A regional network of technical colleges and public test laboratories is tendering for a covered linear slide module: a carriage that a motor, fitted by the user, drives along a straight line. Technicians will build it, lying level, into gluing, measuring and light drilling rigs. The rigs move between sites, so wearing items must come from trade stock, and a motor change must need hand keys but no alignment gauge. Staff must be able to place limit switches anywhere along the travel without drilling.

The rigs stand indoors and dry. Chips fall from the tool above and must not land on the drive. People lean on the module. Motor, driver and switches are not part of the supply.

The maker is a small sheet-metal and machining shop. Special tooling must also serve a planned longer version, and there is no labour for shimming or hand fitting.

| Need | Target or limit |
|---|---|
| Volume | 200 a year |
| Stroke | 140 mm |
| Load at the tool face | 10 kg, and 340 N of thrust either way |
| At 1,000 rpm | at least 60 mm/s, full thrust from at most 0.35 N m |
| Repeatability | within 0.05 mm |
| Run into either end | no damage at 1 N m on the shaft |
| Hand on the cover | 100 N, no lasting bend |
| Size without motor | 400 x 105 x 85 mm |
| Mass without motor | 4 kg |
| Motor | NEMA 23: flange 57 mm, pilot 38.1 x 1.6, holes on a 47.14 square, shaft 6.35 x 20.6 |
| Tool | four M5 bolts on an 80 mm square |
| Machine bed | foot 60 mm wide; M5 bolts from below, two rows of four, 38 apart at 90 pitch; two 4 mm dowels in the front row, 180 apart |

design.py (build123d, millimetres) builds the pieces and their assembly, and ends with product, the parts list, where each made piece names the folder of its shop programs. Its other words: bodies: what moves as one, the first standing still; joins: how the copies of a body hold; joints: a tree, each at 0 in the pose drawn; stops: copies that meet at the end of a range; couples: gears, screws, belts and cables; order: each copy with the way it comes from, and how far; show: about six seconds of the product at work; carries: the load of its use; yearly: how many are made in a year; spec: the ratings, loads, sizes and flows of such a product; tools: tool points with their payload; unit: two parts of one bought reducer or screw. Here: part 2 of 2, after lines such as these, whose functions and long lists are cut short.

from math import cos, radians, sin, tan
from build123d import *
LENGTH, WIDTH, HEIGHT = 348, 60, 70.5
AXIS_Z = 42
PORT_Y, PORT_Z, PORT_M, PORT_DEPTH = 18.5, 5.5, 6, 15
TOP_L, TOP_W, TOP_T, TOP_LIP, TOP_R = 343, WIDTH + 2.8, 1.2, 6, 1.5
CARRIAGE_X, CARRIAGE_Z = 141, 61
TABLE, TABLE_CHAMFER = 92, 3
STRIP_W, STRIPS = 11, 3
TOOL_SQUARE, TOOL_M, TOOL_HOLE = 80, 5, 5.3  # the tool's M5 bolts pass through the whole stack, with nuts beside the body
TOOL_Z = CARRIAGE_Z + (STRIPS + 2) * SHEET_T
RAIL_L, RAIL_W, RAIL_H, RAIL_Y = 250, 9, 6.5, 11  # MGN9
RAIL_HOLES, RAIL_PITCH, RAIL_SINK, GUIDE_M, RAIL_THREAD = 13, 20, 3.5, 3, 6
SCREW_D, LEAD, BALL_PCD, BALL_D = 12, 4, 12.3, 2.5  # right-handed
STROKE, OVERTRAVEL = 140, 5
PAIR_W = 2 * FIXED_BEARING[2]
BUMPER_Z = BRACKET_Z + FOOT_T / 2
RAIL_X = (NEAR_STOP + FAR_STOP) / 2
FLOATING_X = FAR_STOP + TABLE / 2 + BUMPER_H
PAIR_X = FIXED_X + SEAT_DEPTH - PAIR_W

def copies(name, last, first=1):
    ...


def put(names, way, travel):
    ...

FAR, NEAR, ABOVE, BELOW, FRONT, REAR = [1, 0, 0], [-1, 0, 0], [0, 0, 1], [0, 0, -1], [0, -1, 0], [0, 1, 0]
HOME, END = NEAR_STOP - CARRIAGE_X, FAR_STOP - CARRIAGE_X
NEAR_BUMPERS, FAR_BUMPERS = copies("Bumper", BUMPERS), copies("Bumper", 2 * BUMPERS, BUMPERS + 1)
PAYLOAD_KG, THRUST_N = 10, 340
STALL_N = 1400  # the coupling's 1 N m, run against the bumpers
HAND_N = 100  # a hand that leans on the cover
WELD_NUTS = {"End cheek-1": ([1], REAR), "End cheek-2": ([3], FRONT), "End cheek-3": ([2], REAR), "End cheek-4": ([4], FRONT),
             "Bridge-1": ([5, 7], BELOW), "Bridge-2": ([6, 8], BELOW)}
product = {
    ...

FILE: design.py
    "bodies": {
        "frame": ["Base-1"],
        "carriage": ["Nut bracket-1", "Ball nut-1", "Lower plate-1", "Top plate-1", *copies("Guide block", 4), *copies("Block screw", 16),
                     *copies("Flange screw", 6), *copies("Dowel", 2), *copies("Plate screw", 4), *copies("Spacer strip", 2 * STRIPS), *copies("Stack screw", 4)],
        "screw": ["Ball screw-1", "Floating bearing inner-1", "Retaining ring-1", "Lock nut-1", "Lock set screw-1", "Coupling-1",
                  *copies("Fixed bearing inner", 2), *copies("Bearing spacer", 2), *copies("Clamp screw", 2), *copies("Hub set screw", 2)],
    },
    "joins": [
        *[[f"Weld nut-{k}", name, "weld"] for name, (nuts, _) in WELD_NUTS.items() for k in nuts],  # projection welds
        # Short TIG fillets behind the plates; the tabs' ends stay bare
        *[[name, "Motor plate-1", "weld"] for name in ("End cheek-1", "End cheek-2", "Bridge-1")],
        *[[name, "End plate-1", "weld"] for name in ("End cheek-3", "End cheek-4", "Bridge-2")],
        *[[name, "Nut bracket-1", "press"] for name in copies("Dowel", 2)],  # m6 pins, a slip fit in the lower plate
        *[[name, "Base-1", "press"] for name in copies("Housing dowel", 4)],  # a slip fit in the housings
        *[[name, "Fixed housing-1", "press"] for name in NEAR_BUMPERS],
        *[[name, "Floating housing-1", "press"] for name in FAR_BUMPERS],
        ["Shaft seal-1", "Bearing retainer-1", "press"],
        ["Shaft seal-2", "Fixed housing-1", "press"],
        ["Coupling-1", "Ball screw-1", "clamp"],
    ],
    "joints": [
        # The stroke, and the overtravel to the bumper at each end
        {"name": "travel", "type": "slide", "on": "frame", "moves": "carriage", "at": [CARRIAGE_X, 0, AXIS_Z], "axis": FAR, "range": [HOME, END]},
        {"name": "screw", "type": "hinge", "on": "frame", "moves": "screw", "at": [PAIR_X + PAIR_W / 2, 0, AXIS_Z], "axis": FAR},
    ],
    "couples": [{"follows": "screw", "drive": "travel", "ratio": -360 / LEAD, "between": ["Ball screw-1", "Ball nut-1"], "unit": True}],
    "stops": [{"joint": "travel", "at": HOME, "between": ["Nut bracket-1", NEAR_BUMPERS[0]]},
              {"joint": "travel", "at": END, "between": ["Nut bracket-1", FAR_BUMPERS[0]]}],
    # A bare axis: motor, driver, limit switches and their cables belong to the machine that it is built into, so it has no drives or cables
    # The switches stand on brackets in the base's side T-slots; the stack screws' ends trip them, or carry a flag
    # The driver is set within the coupling's 1 N m. The screw doesn't lock itself: upright, it needs a motor with a brake
    "tools": [{"on": "Top plate-1", "at": [CARRIAGE_X, 0, TOOL_Z], "payload_kg": PAYLOAD_KG}],
    "carries": [{"on": ["Top plate-1"], "newtons": 10 * PAYLOAD_KG}],
    # Every screw but those of the covers takes medium thread locker
    "order": [
        *[{"group": f"{name} with nuts", "steps": [{"put": [name]}, put([f"Weld nut-{k}" for k in nuts], way, 10)]} for name, (nuts, way) in WELD_NUTS.items()],
        {"group": "motor bracket", "steps": [
            {"put": ["Motor plate-1"]},
            put("@End cheek-1 with nuts", FAR, 10),
            put("@End cheek-2 with nuts", FAR, 10),
            put("@Bridge-1 with nuts", ABOVE, 15)]},
        {"group": "end bracket", "steps": [
            {"put": ["End plate-1"]},
            put("@End cheek-3 with nuts", NEAR, 10),
            put("@End cheek-4 with nuts", NEAR, 10),
            put("@Bridge-2 with nuts", ABOVE, 15)]},
        {"group": "sealed retainer", "steps": [{"put": ["Bearing retainer-1"]}, put("Shaft seal-1", FAR, 10)]},
        {"group": "fixed support", "steps": [
            {"put": ["Fixed housing-1"]},
            put("Shaft seal-2", NEAR, 75),
            *[put([f"Fixed bearing outer-{k}", f"Fixed bearing inner-{k}"], NEAR, 75) for k in (2, 1)],  # greased for life
            put("@sealed retainer", NEAR, 60),
            put(copies("Retainer screw", 4), FAR, 30),  # crosswise, 0.5 N m
            put(NEAR_BUMPERS, FAR, 10)]},
        {"group": "floating support", "steps": [{"put": ["Floating housing-1"]}, put(FAR_BUMPERS, NEAR, 10)]},
        # The dowels are pressed on the bench, so that the guides' balls never carry the press
        {"group": "dowelled bracket", "steps": [{"put": ["Nut bracket-1"]}, put(copies("Dowel", 2), ABOVE, 25)]},
        {"group": "screw set", "steps": [
            {"put": ["Ball screw-1", "Ball nut-1"]},
            put(["Floating bearing outer-1", "Floating bearing inner-1"], FAR, 15),
            put("Retaining ring-1", ABOVE, 25),
            put("Bearing spacer-2", NEAR, 60)]},
        {"put": ["Base-1"]},
        put(copies("Housing dowel", 2), ABOVE, 25),
        put(copies("Guide rail", 2), ABOVE, 20),
        put(copies("Rail screw", 2 * RAIL_HOLES), ABOVE, 20),
        *[{"put": [f"Guide block-{k}" for k in pair], "path": [[RAIL_L, 0, 0], [0, 0, 20]]} for pair in ((1, 4), (2, 3))],
        {"put": ["@dowelled bracket"], "path": [[0, -1, 0], [0, 0, 20]]},  # lowered, then pushed until its shoulder bears on the blocks
        put(copies("Block screw", 16), ABOVE, 50),
        put("@fixed support", ABOVE, 60),
        put(copies("Housing screw", 4), BELOW, 25),
        put("@screw set", FAR, LENGTH),
        put("Bearing spacer-1", NEAR, 60),
        put("Lock nut-1", NEAR, 60),  # by a socket, through the nose
        put("Lock set screw-1", FRONT, 25),
        put("@floating support", FAR, 40),
        put(copies("Housing dowel", 4, 3), BELOW, 25),  # once the housing is over its bearing; the base alone takes the press
        put(copies("Housing screw", 6, 5), BELOW, 25),
        put(copies("Flange screw", 6), FAR, 200),  # the screw lies in both supports; tightened from beyond the floating housing, with the carriage at that end
        put("Coupling-1", NEAR, 50),
        put(copies("Clamp screw", 2) + copies("Hub set screw", 2), FRONT, 30),  # the motor hub's two stay slack until a motor is fitted
        put("@motor bracket", NEAR, 40),  # centred by the housing's nose, squared by the base's milled end
        put(copies("End screw", 2), NEAR, 25),
        put("@end bracket", FAR, 30),
        put(copies("End screw", 4, 3), FAR, 25),
        put("Front cover-1", FRONT, 15),
        put(copies("Cover screw", 2), FRONT, 15),
        put("Rear cover-1", REAR, 15),
        put(copies("Cover screw", 4, 3), REAR, 15),
        put("Lower plate-1", ABOVE, 20),
        put(copies("Plate screw", 4), ABOVE, 25),
        put("Top cover-1", ABOVE, 20),
        put(copies("Cover screw", 8, 5), ABOVE, 15),
        *[put([f"Spacer strip-{k}", f"Spacer strip-{k + STRIPS}"], ABOVE, 20) for k in range(1, STRIPS + 1)],
        put("Top plate-1", ABOVE, 15),
        put(copies("Stack screw", 4), ABOVE, 30),
    ],
    "show": [{"move": {"travel": HOME + OVERTRAVEL}, "seconds": 0.6},
             {"move": {"travel": END - OVERTRAVEL}, "seconds": 2.4},
             {"move": {"travel": (HOME + END) / 2}, "seconds": 1.5},
             {"move": {"travel": 0}, "seconds": 1.5}],
    "spec": {
        "size": [LENGTH + 2 * PORT_M, TABLE, TOOL_Z],
        "grams": 3200,
        "mates": [["Motor plate-1", "NEMA 23"], ["Top plate-1", f"holes {TOOL_SQUARE}"]],
        "loads": [{"on": "Top plate-1", "newtons": THRUST_N, "way": FAR, "at": [CARRIAGE_X, 0, TOOL_Z]},
                  {"on": "Top plate-1", "newtons": THRUST_N, "way": NEAR, "at": [CARRIAGE_X, 0, TOOL_Z]},
                  {"on": "Floating housing-1", "newtons": STALL_N, "way": FAR, "at": [FLOATING_X, 0, BUMPER_Z]},
                  {"on": "Top cover-1", "newtons": HAND_N, "way": BELOW, "at": [RAIL_X, 0, HEIGHT + TOP_T]}],
    },
}
